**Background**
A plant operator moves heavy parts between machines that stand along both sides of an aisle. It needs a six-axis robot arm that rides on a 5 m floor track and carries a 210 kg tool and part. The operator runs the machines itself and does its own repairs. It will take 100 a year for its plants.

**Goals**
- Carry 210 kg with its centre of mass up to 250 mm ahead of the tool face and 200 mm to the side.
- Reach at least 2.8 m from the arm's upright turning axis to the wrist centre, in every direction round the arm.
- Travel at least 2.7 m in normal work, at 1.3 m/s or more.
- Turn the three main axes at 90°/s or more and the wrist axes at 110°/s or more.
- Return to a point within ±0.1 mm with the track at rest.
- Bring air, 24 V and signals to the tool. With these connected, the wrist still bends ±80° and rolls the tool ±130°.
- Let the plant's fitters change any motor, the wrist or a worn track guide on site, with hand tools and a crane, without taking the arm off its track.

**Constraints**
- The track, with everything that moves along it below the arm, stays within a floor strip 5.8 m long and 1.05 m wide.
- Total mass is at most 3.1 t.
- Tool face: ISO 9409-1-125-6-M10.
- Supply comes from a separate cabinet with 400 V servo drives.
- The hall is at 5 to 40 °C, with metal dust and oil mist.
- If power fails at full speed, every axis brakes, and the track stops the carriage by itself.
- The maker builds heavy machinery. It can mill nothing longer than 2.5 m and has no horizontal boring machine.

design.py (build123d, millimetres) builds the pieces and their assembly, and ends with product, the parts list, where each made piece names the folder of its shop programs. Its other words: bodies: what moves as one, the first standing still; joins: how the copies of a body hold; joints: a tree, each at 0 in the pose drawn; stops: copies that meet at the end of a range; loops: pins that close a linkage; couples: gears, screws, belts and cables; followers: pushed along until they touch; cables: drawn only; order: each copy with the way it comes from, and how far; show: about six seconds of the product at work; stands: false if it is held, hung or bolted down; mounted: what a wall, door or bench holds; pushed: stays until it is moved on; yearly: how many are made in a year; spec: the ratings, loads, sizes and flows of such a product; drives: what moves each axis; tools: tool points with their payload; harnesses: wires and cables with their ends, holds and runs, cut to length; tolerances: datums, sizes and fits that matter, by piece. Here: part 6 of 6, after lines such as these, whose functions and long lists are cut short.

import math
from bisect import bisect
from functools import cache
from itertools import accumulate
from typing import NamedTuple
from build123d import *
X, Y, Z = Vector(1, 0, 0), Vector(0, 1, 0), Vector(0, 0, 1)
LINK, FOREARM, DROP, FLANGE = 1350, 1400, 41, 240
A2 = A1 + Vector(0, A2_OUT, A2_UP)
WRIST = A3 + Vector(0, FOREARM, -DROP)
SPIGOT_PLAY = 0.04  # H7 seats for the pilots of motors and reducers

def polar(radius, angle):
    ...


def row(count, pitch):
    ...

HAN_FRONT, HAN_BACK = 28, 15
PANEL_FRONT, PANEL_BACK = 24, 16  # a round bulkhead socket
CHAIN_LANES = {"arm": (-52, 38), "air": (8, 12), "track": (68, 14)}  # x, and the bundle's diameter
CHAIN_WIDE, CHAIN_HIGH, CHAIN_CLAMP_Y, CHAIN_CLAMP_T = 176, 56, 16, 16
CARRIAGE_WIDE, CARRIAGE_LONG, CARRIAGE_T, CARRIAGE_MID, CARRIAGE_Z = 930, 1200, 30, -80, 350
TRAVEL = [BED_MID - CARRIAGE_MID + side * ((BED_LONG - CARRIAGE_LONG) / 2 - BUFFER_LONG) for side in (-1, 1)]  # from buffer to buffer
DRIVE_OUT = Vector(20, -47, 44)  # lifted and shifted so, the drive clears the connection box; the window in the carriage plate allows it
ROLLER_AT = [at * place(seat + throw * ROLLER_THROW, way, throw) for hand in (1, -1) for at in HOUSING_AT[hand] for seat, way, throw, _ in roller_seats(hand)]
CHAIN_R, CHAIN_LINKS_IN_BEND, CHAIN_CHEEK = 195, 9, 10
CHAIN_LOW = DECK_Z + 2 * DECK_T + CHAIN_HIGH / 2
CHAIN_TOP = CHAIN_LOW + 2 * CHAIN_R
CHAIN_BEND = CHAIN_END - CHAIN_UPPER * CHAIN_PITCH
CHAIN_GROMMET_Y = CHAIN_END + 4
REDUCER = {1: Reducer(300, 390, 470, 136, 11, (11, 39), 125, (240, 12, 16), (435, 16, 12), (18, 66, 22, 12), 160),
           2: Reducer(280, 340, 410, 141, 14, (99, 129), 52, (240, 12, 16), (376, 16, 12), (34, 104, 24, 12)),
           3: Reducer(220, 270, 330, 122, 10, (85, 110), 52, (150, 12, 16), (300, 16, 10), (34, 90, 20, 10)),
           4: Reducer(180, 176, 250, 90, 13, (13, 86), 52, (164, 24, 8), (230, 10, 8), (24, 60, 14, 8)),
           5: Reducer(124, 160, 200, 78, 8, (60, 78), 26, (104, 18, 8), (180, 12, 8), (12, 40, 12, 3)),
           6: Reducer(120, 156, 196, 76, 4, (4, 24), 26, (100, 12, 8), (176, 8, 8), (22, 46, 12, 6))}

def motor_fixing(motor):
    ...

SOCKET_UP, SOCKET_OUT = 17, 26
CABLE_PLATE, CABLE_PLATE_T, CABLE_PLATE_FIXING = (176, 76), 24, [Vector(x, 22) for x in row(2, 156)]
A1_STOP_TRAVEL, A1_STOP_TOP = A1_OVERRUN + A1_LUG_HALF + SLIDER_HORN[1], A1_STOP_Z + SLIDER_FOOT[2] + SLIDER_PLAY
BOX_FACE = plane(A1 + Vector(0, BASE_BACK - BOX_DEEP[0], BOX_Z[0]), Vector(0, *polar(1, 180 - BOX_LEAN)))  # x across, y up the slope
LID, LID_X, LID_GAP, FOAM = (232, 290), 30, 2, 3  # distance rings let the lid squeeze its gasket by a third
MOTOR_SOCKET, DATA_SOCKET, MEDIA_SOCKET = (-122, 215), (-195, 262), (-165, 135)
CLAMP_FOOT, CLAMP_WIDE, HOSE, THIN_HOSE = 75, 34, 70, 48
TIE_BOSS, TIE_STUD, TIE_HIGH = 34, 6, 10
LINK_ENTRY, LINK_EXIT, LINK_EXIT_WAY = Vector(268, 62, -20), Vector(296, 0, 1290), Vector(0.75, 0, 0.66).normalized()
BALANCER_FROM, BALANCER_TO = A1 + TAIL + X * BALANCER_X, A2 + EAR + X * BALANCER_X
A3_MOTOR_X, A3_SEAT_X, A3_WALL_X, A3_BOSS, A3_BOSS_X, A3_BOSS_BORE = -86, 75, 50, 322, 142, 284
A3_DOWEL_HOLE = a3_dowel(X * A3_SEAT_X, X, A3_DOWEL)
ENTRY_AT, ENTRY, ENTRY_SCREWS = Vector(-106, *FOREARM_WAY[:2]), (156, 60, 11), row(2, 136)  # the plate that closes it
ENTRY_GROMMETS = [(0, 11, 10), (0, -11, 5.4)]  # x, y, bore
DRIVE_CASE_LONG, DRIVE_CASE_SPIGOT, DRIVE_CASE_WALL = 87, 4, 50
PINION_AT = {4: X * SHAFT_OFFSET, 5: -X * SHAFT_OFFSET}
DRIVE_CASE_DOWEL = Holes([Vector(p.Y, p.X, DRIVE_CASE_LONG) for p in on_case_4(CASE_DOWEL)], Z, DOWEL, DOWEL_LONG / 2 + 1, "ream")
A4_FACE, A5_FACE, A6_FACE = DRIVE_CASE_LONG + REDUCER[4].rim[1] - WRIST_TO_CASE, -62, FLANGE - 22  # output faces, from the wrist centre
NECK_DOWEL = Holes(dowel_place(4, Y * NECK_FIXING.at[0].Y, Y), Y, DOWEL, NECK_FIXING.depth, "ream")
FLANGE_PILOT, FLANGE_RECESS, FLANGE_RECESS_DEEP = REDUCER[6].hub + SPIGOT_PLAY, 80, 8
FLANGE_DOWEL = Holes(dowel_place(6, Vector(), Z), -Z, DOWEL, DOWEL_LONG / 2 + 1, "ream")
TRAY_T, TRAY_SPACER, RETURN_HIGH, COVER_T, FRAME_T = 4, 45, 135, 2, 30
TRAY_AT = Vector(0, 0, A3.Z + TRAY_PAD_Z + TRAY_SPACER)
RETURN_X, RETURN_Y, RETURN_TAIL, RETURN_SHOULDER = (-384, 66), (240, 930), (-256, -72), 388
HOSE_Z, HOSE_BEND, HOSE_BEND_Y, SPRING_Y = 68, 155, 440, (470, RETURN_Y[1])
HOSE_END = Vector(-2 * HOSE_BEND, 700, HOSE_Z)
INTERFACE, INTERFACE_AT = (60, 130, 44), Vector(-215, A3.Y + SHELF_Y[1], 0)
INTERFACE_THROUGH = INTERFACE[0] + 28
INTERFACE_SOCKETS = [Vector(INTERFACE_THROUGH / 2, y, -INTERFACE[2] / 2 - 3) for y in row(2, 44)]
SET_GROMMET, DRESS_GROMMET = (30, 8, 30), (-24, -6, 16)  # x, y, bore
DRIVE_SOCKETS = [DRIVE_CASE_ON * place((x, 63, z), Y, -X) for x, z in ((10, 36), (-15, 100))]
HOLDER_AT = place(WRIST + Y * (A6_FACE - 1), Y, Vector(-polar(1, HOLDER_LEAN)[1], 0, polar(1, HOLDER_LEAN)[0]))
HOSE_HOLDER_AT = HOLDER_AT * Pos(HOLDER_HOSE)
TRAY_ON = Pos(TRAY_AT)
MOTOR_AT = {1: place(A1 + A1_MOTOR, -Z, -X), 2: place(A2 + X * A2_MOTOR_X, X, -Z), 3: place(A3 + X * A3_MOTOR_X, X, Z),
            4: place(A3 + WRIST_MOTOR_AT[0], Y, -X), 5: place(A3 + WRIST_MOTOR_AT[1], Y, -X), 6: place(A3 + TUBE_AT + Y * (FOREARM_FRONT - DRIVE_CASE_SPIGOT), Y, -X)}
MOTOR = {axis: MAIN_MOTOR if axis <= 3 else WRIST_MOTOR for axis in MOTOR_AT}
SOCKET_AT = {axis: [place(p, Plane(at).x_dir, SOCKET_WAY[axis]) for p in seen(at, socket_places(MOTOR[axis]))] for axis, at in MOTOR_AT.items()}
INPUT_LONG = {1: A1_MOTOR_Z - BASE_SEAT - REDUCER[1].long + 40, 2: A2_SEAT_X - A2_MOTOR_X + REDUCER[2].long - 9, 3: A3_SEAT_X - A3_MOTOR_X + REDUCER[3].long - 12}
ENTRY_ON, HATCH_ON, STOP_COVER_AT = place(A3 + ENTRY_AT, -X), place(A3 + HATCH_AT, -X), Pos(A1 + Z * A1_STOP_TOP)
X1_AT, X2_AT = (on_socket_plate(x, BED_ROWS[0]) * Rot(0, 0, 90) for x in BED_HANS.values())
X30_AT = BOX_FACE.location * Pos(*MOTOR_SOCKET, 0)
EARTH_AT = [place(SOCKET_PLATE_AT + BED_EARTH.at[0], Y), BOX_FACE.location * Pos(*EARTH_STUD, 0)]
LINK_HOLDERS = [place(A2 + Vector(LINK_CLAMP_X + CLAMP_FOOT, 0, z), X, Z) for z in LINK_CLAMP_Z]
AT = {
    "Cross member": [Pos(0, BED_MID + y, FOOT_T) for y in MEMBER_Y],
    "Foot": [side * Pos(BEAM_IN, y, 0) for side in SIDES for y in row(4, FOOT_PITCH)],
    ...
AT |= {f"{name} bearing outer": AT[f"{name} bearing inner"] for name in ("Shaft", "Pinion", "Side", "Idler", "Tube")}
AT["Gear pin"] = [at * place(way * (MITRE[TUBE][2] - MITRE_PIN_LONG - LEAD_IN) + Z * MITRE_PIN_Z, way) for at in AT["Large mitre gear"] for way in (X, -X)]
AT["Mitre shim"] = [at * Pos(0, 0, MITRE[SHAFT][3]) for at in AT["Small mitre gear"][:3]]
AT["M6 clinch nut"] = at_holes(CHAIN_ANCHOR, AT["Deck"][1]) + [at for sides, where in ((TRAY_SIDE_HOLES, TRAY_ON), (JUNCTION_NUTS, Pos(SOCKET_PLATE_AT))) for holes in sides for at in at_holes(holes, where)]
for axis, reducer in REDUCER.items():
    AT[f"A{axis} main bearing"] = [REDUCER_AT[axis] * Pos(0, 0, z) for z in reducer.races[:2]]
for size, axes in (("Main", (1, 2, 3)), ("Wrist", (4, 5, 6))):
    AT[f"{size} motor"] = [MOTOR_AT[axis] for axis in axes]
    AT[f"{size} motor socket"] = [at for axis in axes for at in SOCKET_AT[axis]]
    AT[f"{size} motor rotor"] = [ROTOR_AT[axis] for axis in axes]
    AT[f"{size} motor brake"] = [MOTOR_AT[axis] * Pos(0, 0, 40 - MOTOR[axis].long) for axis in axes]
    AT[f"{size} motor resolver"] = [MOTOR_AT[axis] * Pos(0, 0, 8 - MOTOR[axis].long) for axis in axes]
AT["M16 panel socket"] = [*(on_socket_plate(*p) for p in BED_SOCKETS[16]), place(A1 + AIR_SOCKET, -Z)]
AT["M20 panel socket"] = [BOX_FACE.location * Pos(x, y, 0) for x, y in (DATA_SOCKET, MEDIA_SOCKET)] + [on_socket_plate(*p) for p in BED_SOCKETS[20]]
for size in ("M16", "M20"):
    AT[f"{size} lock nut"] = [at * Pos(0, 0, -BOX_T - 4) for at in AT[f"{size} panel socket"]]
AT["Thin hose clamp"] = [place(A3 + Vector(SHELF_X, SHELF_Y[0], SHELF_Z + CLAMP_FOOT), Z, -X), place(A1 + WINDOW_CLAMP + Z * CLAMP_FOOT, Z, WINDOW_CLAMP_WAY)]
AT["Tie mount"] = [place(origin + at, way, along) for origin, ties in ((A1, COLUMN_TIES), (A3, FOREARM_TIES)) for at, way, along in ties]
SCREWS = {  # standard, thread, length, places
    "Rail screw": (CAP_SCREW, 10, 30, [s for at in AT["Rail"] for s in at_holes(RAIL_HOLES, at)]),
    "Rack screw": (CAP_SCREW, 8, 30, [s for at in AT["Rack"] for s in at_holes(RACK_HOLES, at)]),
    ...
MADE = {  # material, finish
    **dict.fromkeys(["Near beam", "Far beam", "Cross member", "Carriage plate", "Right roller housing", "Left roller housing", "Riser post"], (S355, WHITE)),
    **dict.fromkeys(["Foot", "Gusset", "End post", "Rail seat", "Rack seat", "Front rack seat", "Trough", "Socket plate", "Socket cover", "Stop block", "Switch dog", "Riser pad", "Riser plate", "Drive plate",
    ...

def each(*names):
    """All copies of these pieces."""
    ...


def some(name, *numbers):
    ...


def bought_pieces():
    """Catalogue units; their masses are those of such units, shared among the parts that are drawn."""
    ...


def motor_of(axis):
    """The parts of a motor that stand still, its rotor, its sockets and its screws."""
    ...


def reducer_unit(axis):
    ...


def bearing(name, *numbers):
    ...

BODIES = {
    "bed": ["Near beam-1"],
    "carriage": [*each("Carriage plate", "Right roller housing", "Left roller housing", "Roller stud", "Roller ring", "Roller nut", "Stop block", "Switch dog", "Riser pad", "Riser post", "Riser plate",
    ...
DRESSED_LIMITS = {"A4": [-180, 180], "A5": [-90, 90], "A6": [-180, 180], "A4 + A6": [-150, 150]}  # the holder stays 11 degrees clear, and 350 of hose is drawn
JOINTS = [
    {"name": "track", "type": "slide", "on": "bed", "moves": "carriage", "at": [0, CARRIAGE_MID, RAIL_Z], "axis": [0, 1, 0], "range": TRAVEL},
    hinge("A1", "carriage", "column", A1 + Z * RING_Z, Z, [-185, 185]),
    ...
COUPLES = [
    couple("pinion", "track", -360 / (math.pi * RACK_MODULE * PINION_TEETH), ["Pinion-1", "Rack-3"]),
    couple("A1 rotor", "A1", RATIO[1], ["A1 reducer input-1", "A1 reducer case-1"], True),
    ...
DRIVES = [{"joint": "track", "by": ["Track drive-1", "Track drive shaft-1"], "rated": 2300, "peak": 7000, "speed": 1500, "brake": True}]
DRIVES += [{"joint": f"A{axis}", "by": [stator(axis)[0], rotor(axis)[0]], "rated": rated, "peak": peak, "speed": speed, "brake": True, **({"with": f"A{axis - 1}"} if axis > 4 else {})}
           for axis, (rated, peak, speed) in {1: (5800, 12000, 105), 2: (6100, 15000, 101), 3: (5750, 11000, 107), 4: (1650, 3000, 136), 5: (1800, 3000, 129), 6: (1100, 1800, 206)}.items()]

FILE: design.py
def join(kind, *pairs):
    return [[a, b, kind] for a, b in pairs]


BEAMS = ["Near beam-1", "Far beam-1"]
JOINS = [
    *join("weld", *((m, beam) for m in each("Cross member") for beam in BEAMS), *((foot, BEAMS[k // 4]) for k, foot in enumerate(each("Foot"))),  # MAG fillet welds
          *((g, f"Foot-{k // 2 + 1}") for k, g in enumerate(each("Gusset"))), *((g, BEAMS[k // 8]) for k, g in enumerate(each("Gusset"))),
          *zip(each("End post"), [BEAMS[1], BEAMS[0], BEAMS[0], BEAMS[1]]), *((seat, BEAMS[k // 2]) for k, seat in enumerate(each("Rail seat"))),
          *((seat, BEAMS[0]) for seat in each("Rack seat", "Front rack seat")), *((g, "Chain bracket-1") for g in each("Bracket gusset")),
          *zip(each("Riser post"), each("Riser pad")), *((post, "Riser plate-1") for post in each("Riser post")), ("Box hood-1", "Box shell-1")),
    *join("press", *((standoff, "Box shell-1") for standoff in each("Board standoff")), *((pin, "Riser plate-1") for pin in each("Base pin", "Diamond pin")), ("Tail pin-1", "Column-1"), ("Ear pin-1", "Link arm-1"), *zip(each("Input seal"), ["Column-1", "Forearm-1"]),
          *zip(each("M4 clinch nut"), ["Socket plate-1"] * 8 + ["Box hood-1"] * 4), *((nut, "Box hood-1") for nut in each("M5 clinch nut")),
          *zip(each("M6 clinch nut"), ["Deck-2"] * 2 + ["Return tray-1"] * 6 + ["Socket plate-1"] * 4), *zip(each("Earth stud"), ["Socket plate-1", "Box hood-1"]),
          ("End cap seal-1", "Wrist body-1"), ("Trunnion-1", "Wrist body-1"), ("Cheek bearing inner-1", "Trunnion-1"), ("Cheek bearing outer-1", "Swing frame-1"), ("Cheek seal-1", "Swing frame-1"),
          *((ring, "Wrist drive case-1") for ring in each("Shaft bearing outer", "Pinion bearing outer", "Pinion seal")),
          *zip(each("Shaft bearing inner", "Pinion bearing inner"), each("A4 pinion shaft", "A5 pinion shaft") * 2),
          *zip(each("Side bearing outer"), ["Trunnion-1"] * 2 + ["Swing frame-1"] * 2), *zip(each("Side bearing inner"), some("Side shaft", 1, 1, 2, 2)),
          *((ring, "Idler gear-1") for ring in each("Idler bearing outer")), *((ring, "Idler pin-1") for ring in each("Idler bearing inner")), ("Idler pin-1", "Swing frame-1"),
          *((ring, "Wrist body-1") for ring in each("Tube bearing outer")), *((ring, "A5 tube-1") for ring in each("Tube bearing inner")), ("Needle bearing-1", "A5 tube-1"),
          ("A4 gear-1", "A4 reducer input-1"), ("A5 gear-1", "A5 tube-1"), *zip(each("Gear pin"), some("Large mitre gear", 1, 1, 2, 2)), *zip(each("Output pin"), ["Wrist body-1", "Tool flange-1"]),
          *((pin, "Forearm-1") for pin in each("A3 dowel")), ("Drive case pin-1", "Wrist drive case-1"), ("Tube seal-1", "A5 tube-1"), *zip(each("Reducer cap"), each("A2 reducer case", "A3 reducer case")),
          ("Conduit sleeve-1", "Link arm-1"), ("Bore liner-1", "A1 reducer output-1")),
    *join("glue", *((f"Connecting shaft-{k}", f"Coupling-{n}") for k in (1, 2) for n in (k, k + 2)), ("Lid gasket-1", "Box hood-1"), ("Plate seal-1", "Cable plate-2"),
          *zip(some("Rail bedding", 1, 1, 2, 2), each("Rail seat")), *(("Rack bedding-1", seat) for seat in each("Rack seat", "Front rack seat")),
          *((buffer, "Base-1") for buffer in each("Buffer block")), ("Edge strip-1", "Link arm-1")),
    *join("snap", *((ring, BEAMS[0]) for ring in each("Grommet")), *zip(each("Bore clip"), ["Trunnion-1", "Swing frame-1"]), *zip(each("Shaft clip"), each("Side shaft", "A6 shaft"))),
    *join("clamp", ("Holder ring-1", "Tool flange-1"), ("Return clamp-1", "Return hose-1"), ("Spring seat-1", "Return hose-1")),
]


def put(copies, way=None, travel=60):
    return {"put": [copies] if isinstance(copies, str) else copies, **({"from": list(way), "travel": travel} if way is not None else {})}


def group(name, *steps):
    return {"group": name, "steps": list(steps)}


def drive_in(name, *numbers, travel=0):
    """Screws, one step for each way that they come from."""
    _, _, long, places = SCREWS[name]
    ways = {}
    for k in numbers or range(1, len(places) + 1):
        ways.setdefault(tuple(round(v, 4) for v in Plane(places[k - 1]).z_dir), []).append(f"{name}-{k}")
    return [put(copies, way, travel or long + 2) for way, copies in ways.items()]


def one_by_one(name, local=Z, travel=60, *numbers):
    """Each copy comes along one of its own axes."""
    return [put(f"{name}-{k}", Plane(AT[name][k - 1]).from_local_coords(local) - AT[name][k - 1].position, travel) for k in numbers or range(1, len(AT[name]) + 1)]


def motor_group(axis, *more):
    still, turning, sockets, _ = motor_of(axis)
    return group(f"motor {axis}", put(still + turning + sockets), *more)


def fit_motor(axis, travel):
    way = -Plane(MOTOR_AT[axis]).z_dir
    gear = [put(f"A{axis} reducer input-1", -way), *drive_in("Sun gear screw", axis, travel=INPUT_LONG[axis])] if axis <= 3 else []
    fixing, side = motor_of(axis)[3], Plane(MOTOR_AT[axis]).x_dir
    sideways = [{"put": [copy], "path": [list(way * 27), list(side * math.copysign(60, p.X))]} for copy, p in zip(fixing, motor_fixing(MOTOR[axis]).at)]  # under a wrist motor's cap
    return [motor_group(axis, *gear), put(f"@motor {axis}", way, travel), *(sideways if axis > 3 else [put(fixing, way, 40)])]


def housing_steps():
    """Each housing gets its three rollers on the bench, and goes on its rail from the side."""
    steps, k = [], 0
    for name in ("Right roller housing", "Left roller housing"):
        for copy, at in zip(each(name), AT[name]):
            rollers = []
            for n in range(k + 1, k + 4):
                way = Plane(ROLLER_AT[n - 1]).z_dir
                rollers += [put([f"Roller stud-{n}", f"Roller ring-{n}"], way, 100), put(f"Roller nut-{n}", -way, 100)]
            dog = [put("Switch dog-1", -Z), *drive_in("Dog screw")] if at.position.Y == CARRIAGE_MID and Plane(at).x_dir.X > 0 else []
            steps += [group(copy.lower(), put(copy), *rollers, *dog), put("@" + copy.lower(), Plane(at).x_dir)]
            k += 3
    return steps


def fit_side_shaft(k):
    """The shaft goes into its bore with both bearings; a clip holds them, and another holds the spur gear against its spacer."""
    return [group(f"side shaft {k}", put(f"Side shaft-{k}"), put(bearing("Side", 2 * k - 1), -X, 40), put(bearing("Side", 2 * k), X, 40),
                  put(f"Mitre spacer-{k}", -X, 30), put(f"Mitre shim-{k + 1}", -X, 30), *one_by_one("Key", X, 10, 4 + 2 * k)),
            put(f"@side shaft {k}", X, 110), put(f"Bore clip-{k}", X, 30), put(f"Gear spacer-{k}", X, 30), *one_by_one("Key", X, 10, 5 + 2 * k), put(f"Side gear-{k}", X, 30), put(f"Shaft clip-{k}", X, 10)]


ORDER = [
    put("Near beam-1"), put(each("Cross member"), -X), put("Far beam-1", -X), put(each("Foot"), -Z), *one_by_one("Gusset", Y, 100), *one_by_one("Rail seat"), put("Rack seat-1", Z), put("Front rack seat-1", Z),
    *one_by_one("End post", -Z), *one_by_one("Grommet", Z, 20), *one_by_one("Track buffer", Z, 30),
    {"put": each("Rail bedding"), "in_place": "poured"}, *one_by_one("Rail"), *drive_in("Rail screw"),
    put("Deck-1", Z, 300), group("deck", put("Deck-2"), put(some("M6 clinch nut", 1, 2), -Z)), put("@deck", Z, 300), put("Trough-1", Z, 200),
    group("socket plate", put("Socket plate-1"), *one_by_one("M4 clinch nut", Z, 10, *range(1, 9)), *one_by_one("M6 clinch nut", Z, 10, *range(9, 13)), put("Earth stud-1", -Y, 20), put("Earth nut-1", Y, 20),
          put(["Heavy-duty socket-1", "Track socket-1", *some("M16 panel socket", 1, 2, 3), *some("M20 panel socket", 3, 4)], Y, 100),
          put([*some("M16 lock nut", 1, 2, 3), *some("M20 lock nut", 3, 4)], -Y), *drive_in("Socket screw", *range(1, 9), travel=80)),
    put("@socket plate", Z, 200), *drive_in("Deck screw"), {"put": ["Rack bedding-1"], "in_place": "poured"}, *one_by_one("Rack"),
    *drive_in("Rack screw"), *one_by_one("Overtravel switch", X), *drive_in("Switch screw"), *housing_steps(),
    group("riser", put("Riser plate-1"), put(each("Riser post"), -Z), put(each("Riser pad"), -Z), put(each("Base pin", "Diamond pin"), Z)),
    group("carriage", put("Carriage plate-1"), put("Lubricator-1", Z), put("@riser", Z, 100), *drive_in("Riser screw"), put(each("Stop block"), -Z), *drive_in("Stop screw"),
          put("Jack block-1", Z), *drive_in("Jack block screw")),
    put("@carriage", Z, 100), *({"put": [f"Carriage screw-{k}" for k, at in enumerate(SCREWS["Carriage screw"][3], 1) if at.position.X * side > 0], "path": [[0, 0, 60], [150 * side, 0, 0]]} for side in (1, -1)),
    group("track drive", put(each("Track drive", "Track drive shaft", "Track drive socket")), put("Drive plate-1", -Z, 130), *drive_in("Drive screw"),
          put("Pinion-1", -Z), put("Pinion washer-1", -Z), *drive_in("Pinion screw")),
    group("chain bracket", put("Chain bracket-1"), put(each("Bracket gusset"), -Y, 100)), put("@chain bracket", -Y), *drive_in("Bracket screw"),
    {"put": each("Energy chain", "Lower run"), "in_place": "threaded"}, *drive_in("Anchor screw", travel=120), *drive_in("Chain screw"),
    put(each("Chain nut"), -Z, 20), group("hood", put("Box hood-1"), *one_by_one("M4 clinch nut", Z, 10, 9, 10, 11, 12), *one_by_one("M5 clinch nut", Z, 10), put("Earth stud-2", -BOX_FACE.z_dir, 20)),
    group("box", put("Box shell-1"), put("@hood", -Y, 250), put(each("Board standoff"), Y, 15), put("Lid gasket-1", BOX_FACE.z_dir), put("Resolver board-1", -Y, 250), *drive_in("Board screw", travel=250),
          put(some("M20 panel socket", 1, 2), BOX_FACE.z_dir), {"put": some("M20 lock nut", 1, 2), "path": [list(BOX_FACE.z_dir * -20), [LID_X - DATA_SOCKET[0], 0, 0], list(BOX_FACE.z_dir * 100)]},
          put("M16 panel socket-4", -Z), {"put": ["M16 lock nut-4"], "path": [[0, 0, 60], [0, -150, 0]]}, put("Heavy-duty socket-2", BOX_FACE.z_dir), *drive_in("Socket screw", 9, 10, 11, 12)),
    group("base", put("Base-1"), put([*each("Buffer block"), "Stop slider-1"], Z), put("Stop cover-1", Z), *drive_in("Stop cover screw")),
    group("turret", put("Column-1"), put(reducer_unit(1), -Z, 120), *drive_in("A1 case screw"), put("@base", -Z), *drive_in("A1 output screw"), put("Bore liner-1", -Z, 380), put("Input seal-1", X),
          *one_by_one("Tie mount", Z, 12, 1, 2), put("Thin hose clamp-2", Z, 15)),
    put("@turret", Z), put(each("Base washer"), Z, 10), *drive_in("Base bolt"),
    {"put": ["@track drive"], "path": [[0, 0, DRIVE_OUT.Z], [DRIVE_OUT.X, 0, 0], [0, DRIVE_OUT.Y, 0], [0, 0, 70], [400, 0, 0]]}, put(each("Jack nut"), -X, 10), *drive_in("Jack screw"),
    put(each("Drive plate washer"), Z, 52), *drive_in("Drive plate screw"), *fit_motor(1, 450), put(each("Shoulder buffer"), X, 30),
    *(group(f"A{axis} reducer", put(reducer_unit(axis)), put(cap, X, 10)) for axis, cap in zip((2, 3), each("Reducer cap"))),
    group("link arm", put("Link arm-1"), put("Edge strip-1", LINK_EXIT_WAY, 80), put(each("Elbow buffer"), -X, 32),
          put("@A2 reducer", -X), *drive_in("A2 case screw"), put("@A3 reducer", -X), *drive_in("A3 case screw")),
    put("@link arm", X, 150), *drive_in("A2 output screw"), *fit_motor(2, 300),
    put(each("Balancer barrel", "Balancer rod", "Balancer boot", "Accumulator"), Vector(0, -0.35, 1).normalized(), 500), put("Tail pin-1", X, 140), put("Ear pin-1", X, 120), *drive_in("Tail pin screw"), *drive_in("Ear pin screw"),
    group("forearm", put("Forearm-1"), put("Input seal-2", X, 100), put(each("A3 dowel"), X, 20)), put("@forearm", -X, 150), put("A3 clamp ring-1", -X, 150), *drive_in("A3 output screw"),
    group("A5 tube", put("A5 tube-1"), put("Needle bearing-1", Y, 30), put("Gear shim-1", Y, 30), put("Large mitre gear-1", Y, 40), *one_by_one("Gear pin", Z, 14, 1, 2)),
    group("A6 shaft", put("A6 shaft-1"), put("Shaft clip-3", Y, 25), put("Mitre shim-1", Y, 25), *one_by_one("Key", X, 10, 5), put("Small mitre gear-1", Y, 30), *drive_in("Gear screw", 1)),
    # Each pinion's bearing is pressed on at the bench. The case is warmed, so that the two drop into their seats; the small bearings follow from behind, with the anvil on the pinions' faces.
    *(group(f"A{axis} pinion", put(f"A{axis} pinion shaft-1"), put(bearing("Pinion", k), -Y, 90)) for k, axis in enumerate(PINION_AT, 1)),
    group("drive case", put("Wrist drive case-1"), put(each("Pinion seal"), Y, 70), *(put(f"@A{axis} pinion", Y, 130) for axis in PINION_AT),
          *(put(bearing("Shaft", k), -Y) for k in (1, 2)), *one_by_one("Key", X, 10, 1, 2), put("Drive case pin-1", Y, 20)),

    *(group(f"connecting shaft {k}", put(f"Connecting shaft-{k}"), put(f"Coupling-{k}", Y), put(f"Coupling-{k + 2}", -Y)) for k in (1, 2)),
    group("A4 reducer", put([*reducer_unit(4), "A4 reducer input-1"]), put("A4 gear-1", -Y)),  # the anvil backs the input sleeve through the output's bore
    group("wrist", put("Wrist body-1"), put("Output pin-1", -Y), put(bearing("Tube", 1), -Y), put(bearing("Tube", 2), Y, 150), put("Guard ring-1", -Y), put("@A4 reducer", -Y), *drive_in("A4 output screw", travel=360),
          put("@A5 tube", Y, 480), *one_by_one("Key", X, 10, 3), put("A5 gear-1", -Y), put("@A6 shaft", Y, 510), put("Tube seal-1", -Y, 40), *one_by_one("Key", X, 10, 4), put("Coupling-5", -Y),
          *drive_in("Coupling screw", 3), put("@drive case", -Y, 120), *drive_in("Drive case screw"), put("Motor seal-1", -Y),
          *fit_motor(6, 300), put("@connecting shaft 1", -Y), put("@connecting shaft 2", -Y), *drive_in("Coupling screw", 1, 2), put("End cap seal-1", Y)),
    put("@wrist", Y, 1200), *drive_in("A4 case screw"), *one_by_one("Tie mount", Z, 12, 3, 4, 5, 6), *fit_motor(3, 300), *fit_motor(4, 60), *fit_motor(5, 60), put("Swing frame-1", Y, 220),
    group("A5 reducer", put([*reducer_unit(5), "A5 reducer input-1"]), put("Large mitre gear-2", X), *one_by_one("Gear pin", Z, 14, 3, 4)), put("@A5 reducer", -X, 130), *drive_in("A5 output screw"), put("Cheek seal-1", X),
    group("trunnion", put("Trunnion-1"), put(bearing("Cheek", 1), -X), *fit_side_shaft(1), put("Small mitre gear-2", -X), *drive_in("Gear screw", 2)), put("@trunnion", X, 110), *drive_in("Trunnion screw", travel=120),
    *drive_in("A5 case screw"), put("Dome cover-1", -X), *drive_in("Dome screw"),  # the trunnion has centred the swing frame by now
    put("Small mitre gear-3", Y, 130), *fit_side_shaft(2), *drive_in("Gear screw", 3),
    group("idler", put("Idler gear-1"), put(bearing("Idler", 1), -X), put(bearing("Idler", 2), X), put("Idler pin-1", X), put("Idler shim-1", -X)), put("@idler", X),
    group("side cover", put("Side cover-1"), put("Cover seal-1", -X)), put("@side cover", X), *drive_in("Side cover screw"),
    *one_by_one("Oil plug", Z, 20), *one_by_one("Wrist buffer", Z, 20), *one_by_one("Mastering cartridge", Z, 20), *one_by_one("Long mastering cartridge"),
    group("A6 reducer", put([*reducer_unit(6), "A6 reducer input-1"]), put("Small mitre gear-4", -Y), *drive_in("Gear screw", 4)), put("@A6 reducer", Y, 100), *drive_in("A6 case screw"),
    group("flange", put("Tool flange-1"), put("Output pin-2", -Y)), put("@flange", Y), *drive_in("A6 output screw"),
    *one_by_one("Hose clamp", Z, 20), put(each("Hose guide", "Guide tube"), X, 20), put("Thin hose clamp-1", Z, 20), put(each("Tray spacer"), Z),
    group("return unit", put("Return tray-1"), *one_by_one("M6 clinch nut", Z, 10, *range(3, 9)), put("Interface block-1", -Z), *drive_in("Interface screw")), put("@return unit", Z), *drive_in("Tray screw"),
    group("return hose", put("Return hose-1"), put("Return clamp-1", Y), put("Spring seat-1", Y, 570), put("Return spring-1", Y, 540), put("Outlet frame-1", Y)),
    put("@return hose", Z, 150), put("Return clamp nut-1", -Z), *drive_in("Frame screw"),
    put("Holder ring-1", Y), *drive_in("Holder screw"), put("Holder rod-1", Plane(HOLDER_AT).x_dir), put("Hose holder-1", Plane(HOLDER_AT).x_dir, 200),
    *drive_in("Holder set screw"),
    # By now the cable set and the dress pack are threaded through the open castings. The split plates and the sleeve close round them, and the box goes on over their ends.
    put("Cable plate-1", Z, 400), *drive_in("Cable plate screw", 1, 2, travel=400), put("Cable plate-2", -Y), *drive_in("Cable plate screw", 3, 4), put("Plate seal-1", -Y),
    put("Conduit sleeve-1", -Z, 160), put("Cable entry-1", -X), *drive_in("Entry screw"), put("@box", -Y), *drive_in("Box screw", travel=250),
    put(each("Lid ring"), BOX_FACE.z_dir, 10), put("Box lid-1", BOX_FACE.z_dir), *drive_in("Lid screw"), put("Earth nut-2", BOX_FACE.z_dir, 20),
    put("Return cover-1", Z, 150), *drive_in("Cover screw"), put("Hatch cover-1", -X), *drive_in("Hatch screw"),
    {"put": ["Socket cover-1"], "path": [[0, 0, 110], [0, 700, 0]]}, *drive_in("Junction screw"),
]
# The cabinet is left out; its cables plug into the junction box on the bed. It holds the seven drives and the stop circuit.
#   400 V drive outputs 1 to 3 (18 A, 53 A peak) and 4 to 6 (8 A, 25 A peak): X1, chain, X30 on the box, cable set, each motor's power socket; one module a motor
#   400 V drive output 7 (8 A, 24 A peak): X2, chain, the track drive's power socket; its resolver and thermistor go back to drive 7 by X2
#   24 V brake outputs (1 A each): two cores in each motor cable; the brakes close when the stop circuit cuts the drives
#   24 V, 0.7 A and RS-422: data socket on the bed, chain, data socket on the box, resolver board, which feeds (4 V, 35 mA each) and reads the six resolvers and winding thermistors
#   24 V, 2 A and four signals for the tool: media socket on the bed, chain, media socket on the box, dress pack, interface block, tool lead; air at 6 bar goes the same way
#   24 V safety inputs, two channels each: the overtravel switches, by the two M12 sockets on the bed; the track is mastered on the front switch's edge and the next resolver zero
#   earth: a core in each motor cable, from the terminal of the heavy-duty frames to the motor's leading contact; the cabinet's bonding conductor on the bed's stud, and 4 mm2 from X1's frame to the stud on the box
def end(on, by, where, out=0.0, way=Z, **more):
    """A plug on a socket that is placed so, with its mouth that far out along one of its own axes."""
    at = (where * Pos(way * out)).position
    return {"on": on, "by": by, "at": list(at), "out": list((where * Pos(way)).position - where.position), **more}


def motor_plug(on, where, pins):
    return end(on, f"M23 {pins}", where * Pos(0, 0, SOCKET_UP), SOCKET_OUT, X)


def heavy_duty(on, where, side, **more):
    """The hood on a socket's face (side 1), or the insert at its back (side -1). The rating is that of the phases' contacts and the frame's terminal; the brakes' take 10 A and 2.5 mm2."""
    return end(on, "heavy-duty", where, HAN_FRONT if side > 0 else HAN_BACK, Z * side, row=list(Plane(where).x_dir if "exit" in more else Plane(where).y_dir), amps=40, mm2=6, **more)


def panel_plug(name, number, by, side, **more):
    return end(f"{name} panel socket-{number}", by, AT[f"{name} panel socket"][number - 1], PANEL_FRONT if side > 0 else PANEL_BACK, Z * side, **more)


def held(by, where, along):
    return {"by": by, "at": list(where), "along": list(along)}


def clamp_hold(by, where, way=1):
    return held(by, where.position, Plane(where).x_dir * way)


def tie(number, bundle):
    at = AT["Tie mount"][number - 1] * Pos(0, 0, TIE_HIGH + bundle / 2)
    return {"tie": f"Tie mount-{number}", "at": list(at.position), "along": list(Plane(at).x_dir)}


def tied(*via):
    return {"via": list(via), "cover": "ties"}


def braided(*via):
    return {"via": list(via), "cover": "braid"}


def fork(at, along):
    return {"at": list(at), "along": list(Vector(along).normalized())}


def cable(kind, d, start, stop, cores, pins=(None, None)):
    """Cores are (net, colour, amps); they take the pins listed for each end, or else those from 1 in turn."""
    here, there = (listed or range(1, len(cores) + 1) for listed in pins)
    return {"kind": kind, "d": d, "from": start, "to": stop, "cores": [[net, str(a), str(b), colour, amps] for a, b, (net, colour, amps) in zip(here, there, cores)]}


def loose_cores(start, stop, cores, pins=(None, None)):
    """The same as single wires, whose colours come with their sizes."""
    return [[net, f"{start}.{a}", f"{stop}.{b}", wire, amps] for net, a, b, wire, amps in cable("", 0, start, stop, cores, pins)["cores"]]


SERVO_PINS = (1, 2, 6, 3, 4, 5)  # U, V, W, earth, brake, brake 0 V on the M23 5 + PE insert, whose third contact is the leading earth


def module_pins(k):
    """The same on a heavy-duty insert: the three 40 A contacts of module k, a way of the frame's earth terminal, and two 10 A contacts."""
    u, v, w, brake, brake_0v = range(7 * k - 6, 7 * k - 1)
    return u, v, w, f"PE{k}", brake, brake_0v


def motor_cores(axis):
    """Net, colour, section and amps."""
    section, amps = (4, 18) if axis <= 3 else (1.5, 8)
    return [(f"U{axis}", "brown", section, amps), (f"V{axis}", "black", section, amps), (f"W{axis}", "grey", section, amps), ("PE", "green-yellow", section, 0),
            (f"BRAKE{axis}", "red", 1, 1), (f"BRAKE{axis}_0V", "blue", 1, 1)]


def motor_cable(axis, start, stop, pins):
    cores = motor_cores(axis)
    phase = cores[0][2]
    return cable(f"6x{phase} screened robot cable", 13.5 if axis <= 3 else 10, start, stop, [(net, colour if mm2 == phase else f"{colour} {mm2} mm2", amps) for net, colour, mm2, amps in cores], pins)


def motor_wires(axis):
    """In the arm a motor has fine-stranded single cores, which bear the twist of axis 1."""
    return loose_cores("X30", f"motor {axis}", [(net, f"{mm2} mm2 flex 600 V {colour}", amps) for net, colour, mm2, amps in motor_cores(axis)], (module_pins(axis), SERVO_PINS))


def resolver_cable(axis, start, stop, pins=None):
    """Four twisted pairs, and the drain wire of their screen."""
    stage = (axis + 1) // 2
    nets = (f"EXC{stage}_P", f"SIN{axis}_P", f"COS{axis}_P", f"TEMP{axis}", "SCREEN", f"EXC{stage}_N", f"SIN{axis}_N", f"COS{axis}_N", "GND")
    colours = ("red", "yellow", "green", "white", "clear", "black", "blue", "grey", "brown")
    cores = [(net if axis < 7 else f"TRACK_{k + 1}", colour, 0.1) for k, (net, colour) in enumerate(zip(nets, colours))]
    return cable("8x0.14 screened twisted pair robot cable", 5.4, start, stop, cores, (pins, None))


def data_cable(start, stop):
    cores = [("+24V", "red", 0.7), ("TX_P", "yellow", 0.1), ("RX_P", "white", 0.1), ("GND", "black", 0.7), ("TX_N", "orange", 0.1), ("RX_N", "blue", 0.1)]
    return cable("6x0.34 screened twisted pair robot cable", 6.5, start, stop, cores)


TOOL_CORES = [("TOOL_24V", "red", 2), ("TOOL_0V", "blue", 2), *((f"TOOL_{k + 1}", colour, 0.5) for k, colour in enumerate(("white", "brown", "green", "yellow")))]


def tool_cable(start, stop):
    return cable("6x0.5 screened robot cable", 8, start, stop, TOOL_CORES)


def air_hose(start, stop):
    return {"kind": "PU hose 12x8", "d": 12, "from": start, "to": stop}


CHAIN_RUN = {"via": ["anchor", round(CHAIN_CLAMP_Y + CHAIN_GROMMET_Y - 2 * CHAIN_BEND + math.pi * CHAIN_R), "chain"], "chain": True}


def chain_holds(lane):
    """The cable clamps at the chain's two ends."""
    x = CHAIN_LANES[lane][0]
    return {"anchor": held("Lower run-1", (x, CHAIN_CLAMP_Y, CHAIN_LOW), -Y), "chain": held("Energy chain-1", (x, CHAIN_GROMMET_Y, CHAIN_TOP), -Y)}


def grommet(number, bore):
    where = AT["Cable plate"][number - 1]
    return held(f"Cable plate-{number}", (where * Pos(*bore[:2], CABLE_PLATE_T / 2)).position, Z if number == 1 else Y) | {"after": f"Cable plate-{number}"}


def switch_harness(k, name, *way):
    ends = {"switch": end(f"Overtravel switch-{k + 1}", "mould", AT["Overtravel switch"][k], way=-X), "bed": panel_plug("M16", k + 2, "M12 4", -1, keyed="labelled")}
    cores = [(f"LIMIT{k + 1}_{net}", colour, 0.1) for net, colour in (("24V", "brown"), ("A", "white"), ("0V", "blue"), ("B", "black"))]
    return {"name": name, "after": "Switch screw-4", "ends": ends, "runs": [["switch", *way, "bed"]], "cables": [cable("4x0.34 cable", 5, "switch", "bed", cores)]}


def tool_line(name, k, by, kind, long, *under):
    """From the interface block, up through the tray and round the return hose. It goes on in the tool-side hose to the holder, and is cut there to suit the tool."""
    aside, mouth = row(2, 24)[k], INTERFACE_AT + INTERFACE_SOCKETS[k] - X * INTERFACE_THROUGH
    bend = [Vector(-HOSE_BEND, HOSE_BEND_Y, HOSE_Z) + Vector(*polar(HOSE_BEND - aside, angle)) for angle in range(180, 361, 45)]
    outlet = TRAY_AT + Vector(-aside, RETURN_Y[1] + FRAME_T + 120, HOSE_Z)
    way = [*map(Vector, under), HOSE_END + Vector(aside, 100, 0), HOSE_END + X * aside, *bend]
    ends = {"block": end("Interface block-1", by, TRAY_ON * Pos(mouth), way=-X),
            "tool": {"by": "open", "at": list(outlet), "out": list((outlet - HOSE_HOLDER_AT.position).normalized()), "body": "forearm"}}
    return {"name": name, "after": LAST_BUT_THE_LID, "ends": ends, "runs": [["block", long, *(list(TRAY_AT + p) for p in way), "tool"]], "cables": [kind("block", "tool")]}


ARM_AXES, DOWN_THE_FACE = range(1, 7), list(-BOX_FACE.y_dir)
BEFORE_THE_TRAY, BEFORE_THE_PLATES, LAST_BUT_THE_LID = "Thin hose clamp-1", "Holder set screw-2", "Box screw-4"
IN_THE_BOX = {"after": LAST_BUT_THE_LID}
MOTOR_PLUGS = {f"{use} {axis}": motor_plug(copy, where, pins) for axis in ARM_AXES for use, pins, copy, where in zip(("motor", "resolver"), (6, 12), motor_of(axis)[2], SOCKET_AT[axis])}
MOTOR_PLUGS["resolver 6"]["row"] = list(-X)  # its key faces the hatch
GUIDE_RING = LINK_HOLDERS[1].position
HARNESSES = [
    switch_harness(0, "Rear switch lead", 2720, [275, -2190, 125], [275, -70, 190], [190, 40, 185]),
    switch_harness(1, "Front switch lead", 1435, [275, 1190, 125], [275, 200, 190], [200, 130, 185]),
    {"name": "Arm supply", "after": LAST_BUT_THE_LID,
     "ends": {"X1": heavy_duty("Heavy-duty socket-1", X1_AT, -1), "X30": heavy_duty("Heavy-duty socket-2", X30_AT, 1),
              "bed data": panel_plug("M20", 3, "M12 8", -1), "bed media": panel_plug("M20", 4, "M17 8", -1),
              "data": panel_plug("M20", 1, "M12 8", 1, exit=DOWN_THE_FACE), "media": panel_plug("M20", 2, "M17 8", 1, exit=DOWN_THE_FACE),
              "earth": end("Earth stud-2", "ring M6", EARTH_AT[1], way=Y, row=list(BOX_FACE.z_dir))},
     "holds": chain_holds("arm") | {"junction": fork((-55, 130, 149), (0, -1, 0)), "fork": fork((-68, -618, 622), (-0.25, 0, 1))},
     "runs": [["X1", 183, "junction"], ["bed data", 212, "junction"], ["bed media", 197, "junction"], ["junction", 114, "anchor"], CHAIN_RUN,
              tied("chain", 142, [-52, -675, 540], [-57, -635, 565], "fork"), tied("fork", 295, [-108, -635, 770], "X30"), ["fork", 340, [-195, -530, 760], "data"], ["fork", 190, "media"], ["fork", 180, "earth"]],
     "wires": [["PE", "X1.PE7", "earth.1", "4 mm2 green-yellow"]],
     "cables": [*(motor_cable(axis, "X1", "X30", (module_pins(axis),) * 2) for axis in ARM_AXES), data_cable("bed data", "data"), tool_cable("bed media", "media")]},
    {"name": "Track supply", "after": LAST_BUT_THE_LID,
     "ends": {"X2": heavy_duty("Track socket-1", X2_AT, -1), "motor": motor_plug("Track drive socket-1", DRIVE_SOCKETS[0], 6), "resolver": motor_plug("Track drive socket-2", DRIVE_SOCKETS[1], 12)},
     "holds": chain_holds("track") | {"fork": fork((45, -640, 530), (-0.5, 0.85, -0.15))},
     "runs": [["X2", 298, "anchor"], CHAIN_RUN, ["chain", 72, "fork"], ["fork", 280, [0, -530, 470], "motor"], ["fork", 225, [10, -530, 505], "resolver"]],
     "cables": [motor_cable(7, "X2", "motor", (module_pins(1), SERVO_PINS)), resolver_cable(7, "X2", "resolver", range(8, 17))]},
    {"name": "Air supply", "after": LAST_BUT_THE_LID, "ends": {"bed": panel_plug("M16", 1, "fitting", -1), "box": panel_plug("M16", 4, "fitting", 1)}, "holds": chain_holds("air"),
     "runs": [["bed", 361, "anchor"], CHAIN_RUN, ["chain", 290, "box"]], "cables": [air_hose("bed", "box")]},
    {"name": "Data lead", "after": LAST_BUT_THE_LID, "ends": {"socket": panel_plug("M20", 1, "lead", -1), "board": {"board": "Resolver board-1", "ref": "J7"}},  # the socket comes with its lead
     "runs": [["socket", 235, [-150, -372, 860], [-90, -390, 850], "board"]], "cables": [data_cable("socket", "board")]},
    # Both bundles hang down axis 1 for 510 below their grip, and come back in a U inside the riser: 363 degrees a metre, where the resolver cables bear 371 and the single cores 800.
    {"name": "Cable set", "after": BEFORE_THE_TRAY,
     "ends": {"X30": heavy_duty("Heavy-duty socket-2", X30_AT, -1, exit=DOWN_THE_FACE, **IN_THE_BOX), **MOTOR_PLUGS,
              **{f"board {axis}": {"board": "Resolver board-1", "ref": f"J{axis}", "keyed": "labelled", **IN_THE_BOX} for axis in ARM_AXES}},
     "holds": {"fan": fork((-10, -430, 735), (-0.7, -0.1, -0.7)), "base": grommet(2, SET_GROMMET), "A1": grommet(1, SET_GROMMET), "column": tie(1, 20), "shoulder": tie(2, 14),
               "window": clamp_hold("Thin hose clamp-2", AT["Thin hose clamp"][1]), "link": held("Conduit sleeve-1", A2 + LINK_ENTRY, Z) | {"after": "Conduit sleeve-1"},
               "elbow": clamp_hold("Thin hose clamp-1", AT["Thin hose clamp"][0]), "forearm": tie(3, 25), "side": tie(4, 17), "rear": tie(5, 17), "upper": tie(6, 13),
               **{f"entry {k}": held("Cable entry-1", (ENTRY_ON * Pos(x, y, ENTRY[2] / 2)).position, X) | {"after": "Cable entry-1"} for k, (x, y, _) in enumerate(ENTRY_GROMMETS, 1)}},
     "runs": [*([f"board {axis}", long, "fan"] for axis, long in zip(ARM_AXES, (120, 115, 120, 130, 150, 170))), tied("fan", 175, [-70, -400, 690], "base"), braided("X30", 180, [-112, -415, 715], "base"),
              braided("base", 1130, [-80, -225, 630], [-70, -205, 490], [-22, -100, 405], [28, 2, 500], [30, 8, 700], [30, 8, 850], "A1"),
              braided("A1", 185, [15, 40, 1105], "column"), braided("column", 205, [-120, 35, 1160], [-108, -5, 1203], "motor 1"), ["column", 290, [-130, 45, 1165], [-112, -10, 1242], "resolver 1"],
              braided("column", 235, [-160, 58, 1128], [-203, 95, 1152], "shoulder"), braided("shoulder", 135, "motor 2"), ["shoulder", 100, "resolver 2"],
              braided("A1", 160, [48, 30, 1078], "window"),
              {"via": ["window", 690, [270, 200, 1020], [285, 385, 1060], "link", 1900, [275, 370, 1600], [280, 350, 2200], [270, 350, 2530], [335, 355, 2602], [372, 480, 2700], [270, 605, 2760], "elbow"], "cover": "conduit 36"},
              braided("elbow", 205, "forearm"), braided("forearm", 335, [-200, 560, 2720], "motor 3"), ["forearm", 340, [-230, 570, 2715], "resolver 3"],
              braided("forearm", 295, [-170, 650, 2700], "entry 1", 440, [-55, 800, 2605], "motor 6"), ["forearm", 260, [-160, 640, 2690], "entry 2", 400, [-55, 820, 2590], "resolver 6"],
              braided("forearm", 275, [-118, 590, 2720], [-118, 550, 2645], "side", 305, [-110, 430, 2478], "rear"),
              braided("rear", 165, [-106, 212, 2530], "upper", 140, "motor 4"), ["upper", 160, "resolver 4"], braided("rear", 195, [-100, 170, 2500], "motor 5"), ["rear", 235, [-110, 150, 2475], "resolver 5"]],
     "wires": [wire for axis in ARM_AXES for wire in motor_wires(axis)],
     "cables": [resolver_cable(axis, f"board {axis}", f"resolver {axis}") for axis in ARM_AXES]},
    {"name": "Dress pack", "after": BEFORE_THE_PLATES,
     "ends": {"media": panel_plug("M20", 2, "M17 8", -1, **IN_THE_BOX), "air": panel_plug("M16", 4, "fitting", -1, **IN_THE_BOX),
              "tool": end("Interface block-1", "M17 8", TRAY_ON * Pos(INTERFACE_AT + INTERFACE_SOCKETS[0]), way=X), "tool air": end("Interface block-1", "fitting", TRAY_ON * Pos(INTERFACE_AT + INTERFACE_SOCKETS[1]), way=X)},
     "holds": {"base": grommet(2, DRESS_GROMMET), "A1": grommet(1, DRESS_GROMMET), "hose": fork((-45, -10, 1260), (-0.3, -0.35, 0.9)),
               **{f"clamp {k + 1}": clamp_hold(f"Hose clamp-{k + 1}", where) for k, where in enumerate(AT["Hose clamp"])}, "fork": fork((40, 745, 2764), (-1, 0, 0))},
     "runs": [braided("media", 114, "base"), ["air", 290, [-40, -465, 668], [-115, -440, 655], "base"],
              braided("base", 1120, [-135, -220, 630], [-125, -200, 490], [-77, -105, 405], [-26, -10, 500], [-24, -6, 700], [-24, -6, 870], "A1", 255, "hose"),
              {"via": ["hose", 500, [-106, -106, 1385], [-195, -250, 1320], "clamp 1", 365, [-170, -430, 1090], "clamp 2", 652, [201, -305, 1010], [320, -150, 990], "clamp 3",
                       790, [416, 300, 1030], [460, 369, 1190], "clamp 4", 2100, list(GUIDE_RING - Z * 100), list(GUIDE_RING + Z * 60), [545, 325, 2615], [550, 475, 2800], [335, 700, 2790], "clamp 5"], "cover": "conduit 52"},
              braided("clamp 5", 111, "fork", 170, "tool"), ["fork", 220, "tool air"]],
     "wires": loose_cores("media", "tool", [(net, f"0.5 mm2 flex {colour}", amps) for net, colour, amps in TOOL_CORES]), "cables": [air_hose("air", "tool air")]},
    tool_line("Tool lead", 0, "M17 8", tool_cable, 1440, (-350, 790, -28), (-330, 870, 22)),
    tool_line("Tool air", 1, "fitting", air_hose, 1380, (-298, 815, -28), (-296, 872, 22)),
]


def pin_hole(hole, on_face, on_spigot):
    """A diamond pin and its spigot take up 0.09 either way, so the pin's hole is held within a zone of 0.1 to the joint's face and spigot."""
    return {"datums": [list(on_face), list(on_spigot)], "features": [{"at": list(hole.at[0] - hole.way * hole.depth / 2), "d": hole.d, "size": "H7", "position": 0.1}]}


TOLERANCES = {"Forearm": pin_hole(A3_DOWEL_HOLE, Vector(A3_SEAT_X, 0, 50), Vector(A3_SEAT_X + 2, 0, (REDUCER[3].hub + SPIGOT_PLAY) / 2)),
              "Wrist drive case": pin_hole(DRIVE_CASE_DOWEL, Vector(0, 100, DRIVE_CASE_LONG), Vector(0, (REDUCER[4].case + SPIGOT_PLAY) / 2, DRIVE_CASE_LONG - 10)),
              "Wrist body": pin_hole(NECK_DOWEL, Vector(50, A4_FACE, 0), Vector((REDUCER[4].hub + SPIGOT_PLAY) / 2, A4_FACE - 1, 0)),
              "Tool flange": pin_hole(FLANGE_DOWEL, X * 30, Vector(FLANGE_PILOT / 2, 0, -1))}

product = {
    "name": "Six-axis 210 kg robot on a floor track",
    "yearly": 100,
    "pieces": {name: {"folder": name.lower().replace(" ", "_"), "material": material, "finish": finish} for name, (material, finish) in MADE.items()} | bought_pieces(),
    "bodies": BODIES,
    "joins": JOINS,
    "joints": JOINTS,
    "loops": [{"between": ["balancer rod", "link arm"], "at": list(BALANCER_TO), "axis": [1, 0, 0]}],
    "stops": [{"joint": "track", "at": TRAVEL[0], "between": ["Stop block-2", "Track buffer-2"]}, {"joint": "track", "at": TRAVEL[1], "between": ["Stop block-3", "Track buffer-3"]},
              *({"joint": "A1 stop", "at": side * A1_STOP_TRAVEL, "between": ["Stop slider-1", buffer]} for side, buffer in zip((-1, 1), each("Buffer block")))],
    "followers": [{"joint": "A1 stop", "between": ["Stop slider-1", "Column-1"], "pushed": True}],
    "couples": COUPLES,
    "drives": DRIVES,
    "limits_with_dress_pack": DRESSED_LIMITS,
    "tools": [{"on": "Tool flange-1", "at": list(WRIST + Y * FLANGE), "payload_kg": 210}],
    # The tool-side hose, with the tool lead and the air hose inside; the wrist draws it out of the return box.
    "cables": [{"d": HOSE, "finish": "#3c3c3e plastic", "through": [["forearm", list(TRAY_AT + Vector(0, RETURN_Y[1] + FRAME_T + 20, HOSE_Z)), [0, 1, 0]],
                                                                  ["flange", list(HOSE_HOLDER_AT.position), [0, 1, 0]]]}],
    "harnesses": HARNESSES,
    "order": ORDER,
    "tolerances": TOLERANCES,
    "show": [{"move": {"track": 300, "A1": -60, "A2": 35, "A3": -5, "A5": 60}, "seconds": 1.5},
             {"move": {"A2": 55, "A3": -15, "A5": 50, "A6": 90}, "seconds": 0.8},
             {"move": {"track": 1050, "A1": 70, "A2": -20, "A3": 15, "A4": 60, "A5": -40, "A6": -45}, "seconds": 2.2},
             {"move": {"track": 0, "A1": 0, "A2": 0, "A3": 0, "A4": 0, "A5": 0, "A6": 0}, "seconds": 1.5}],
    "stands": False,
    "mounted": each("Foot"),
    "spec": {"grams": 2750000, "volts": 400, "loads": [{"on": "Tool flange-1", "newtons": 2060}], "mates": [["Tool flange-1", "PCD 125"]]},
}
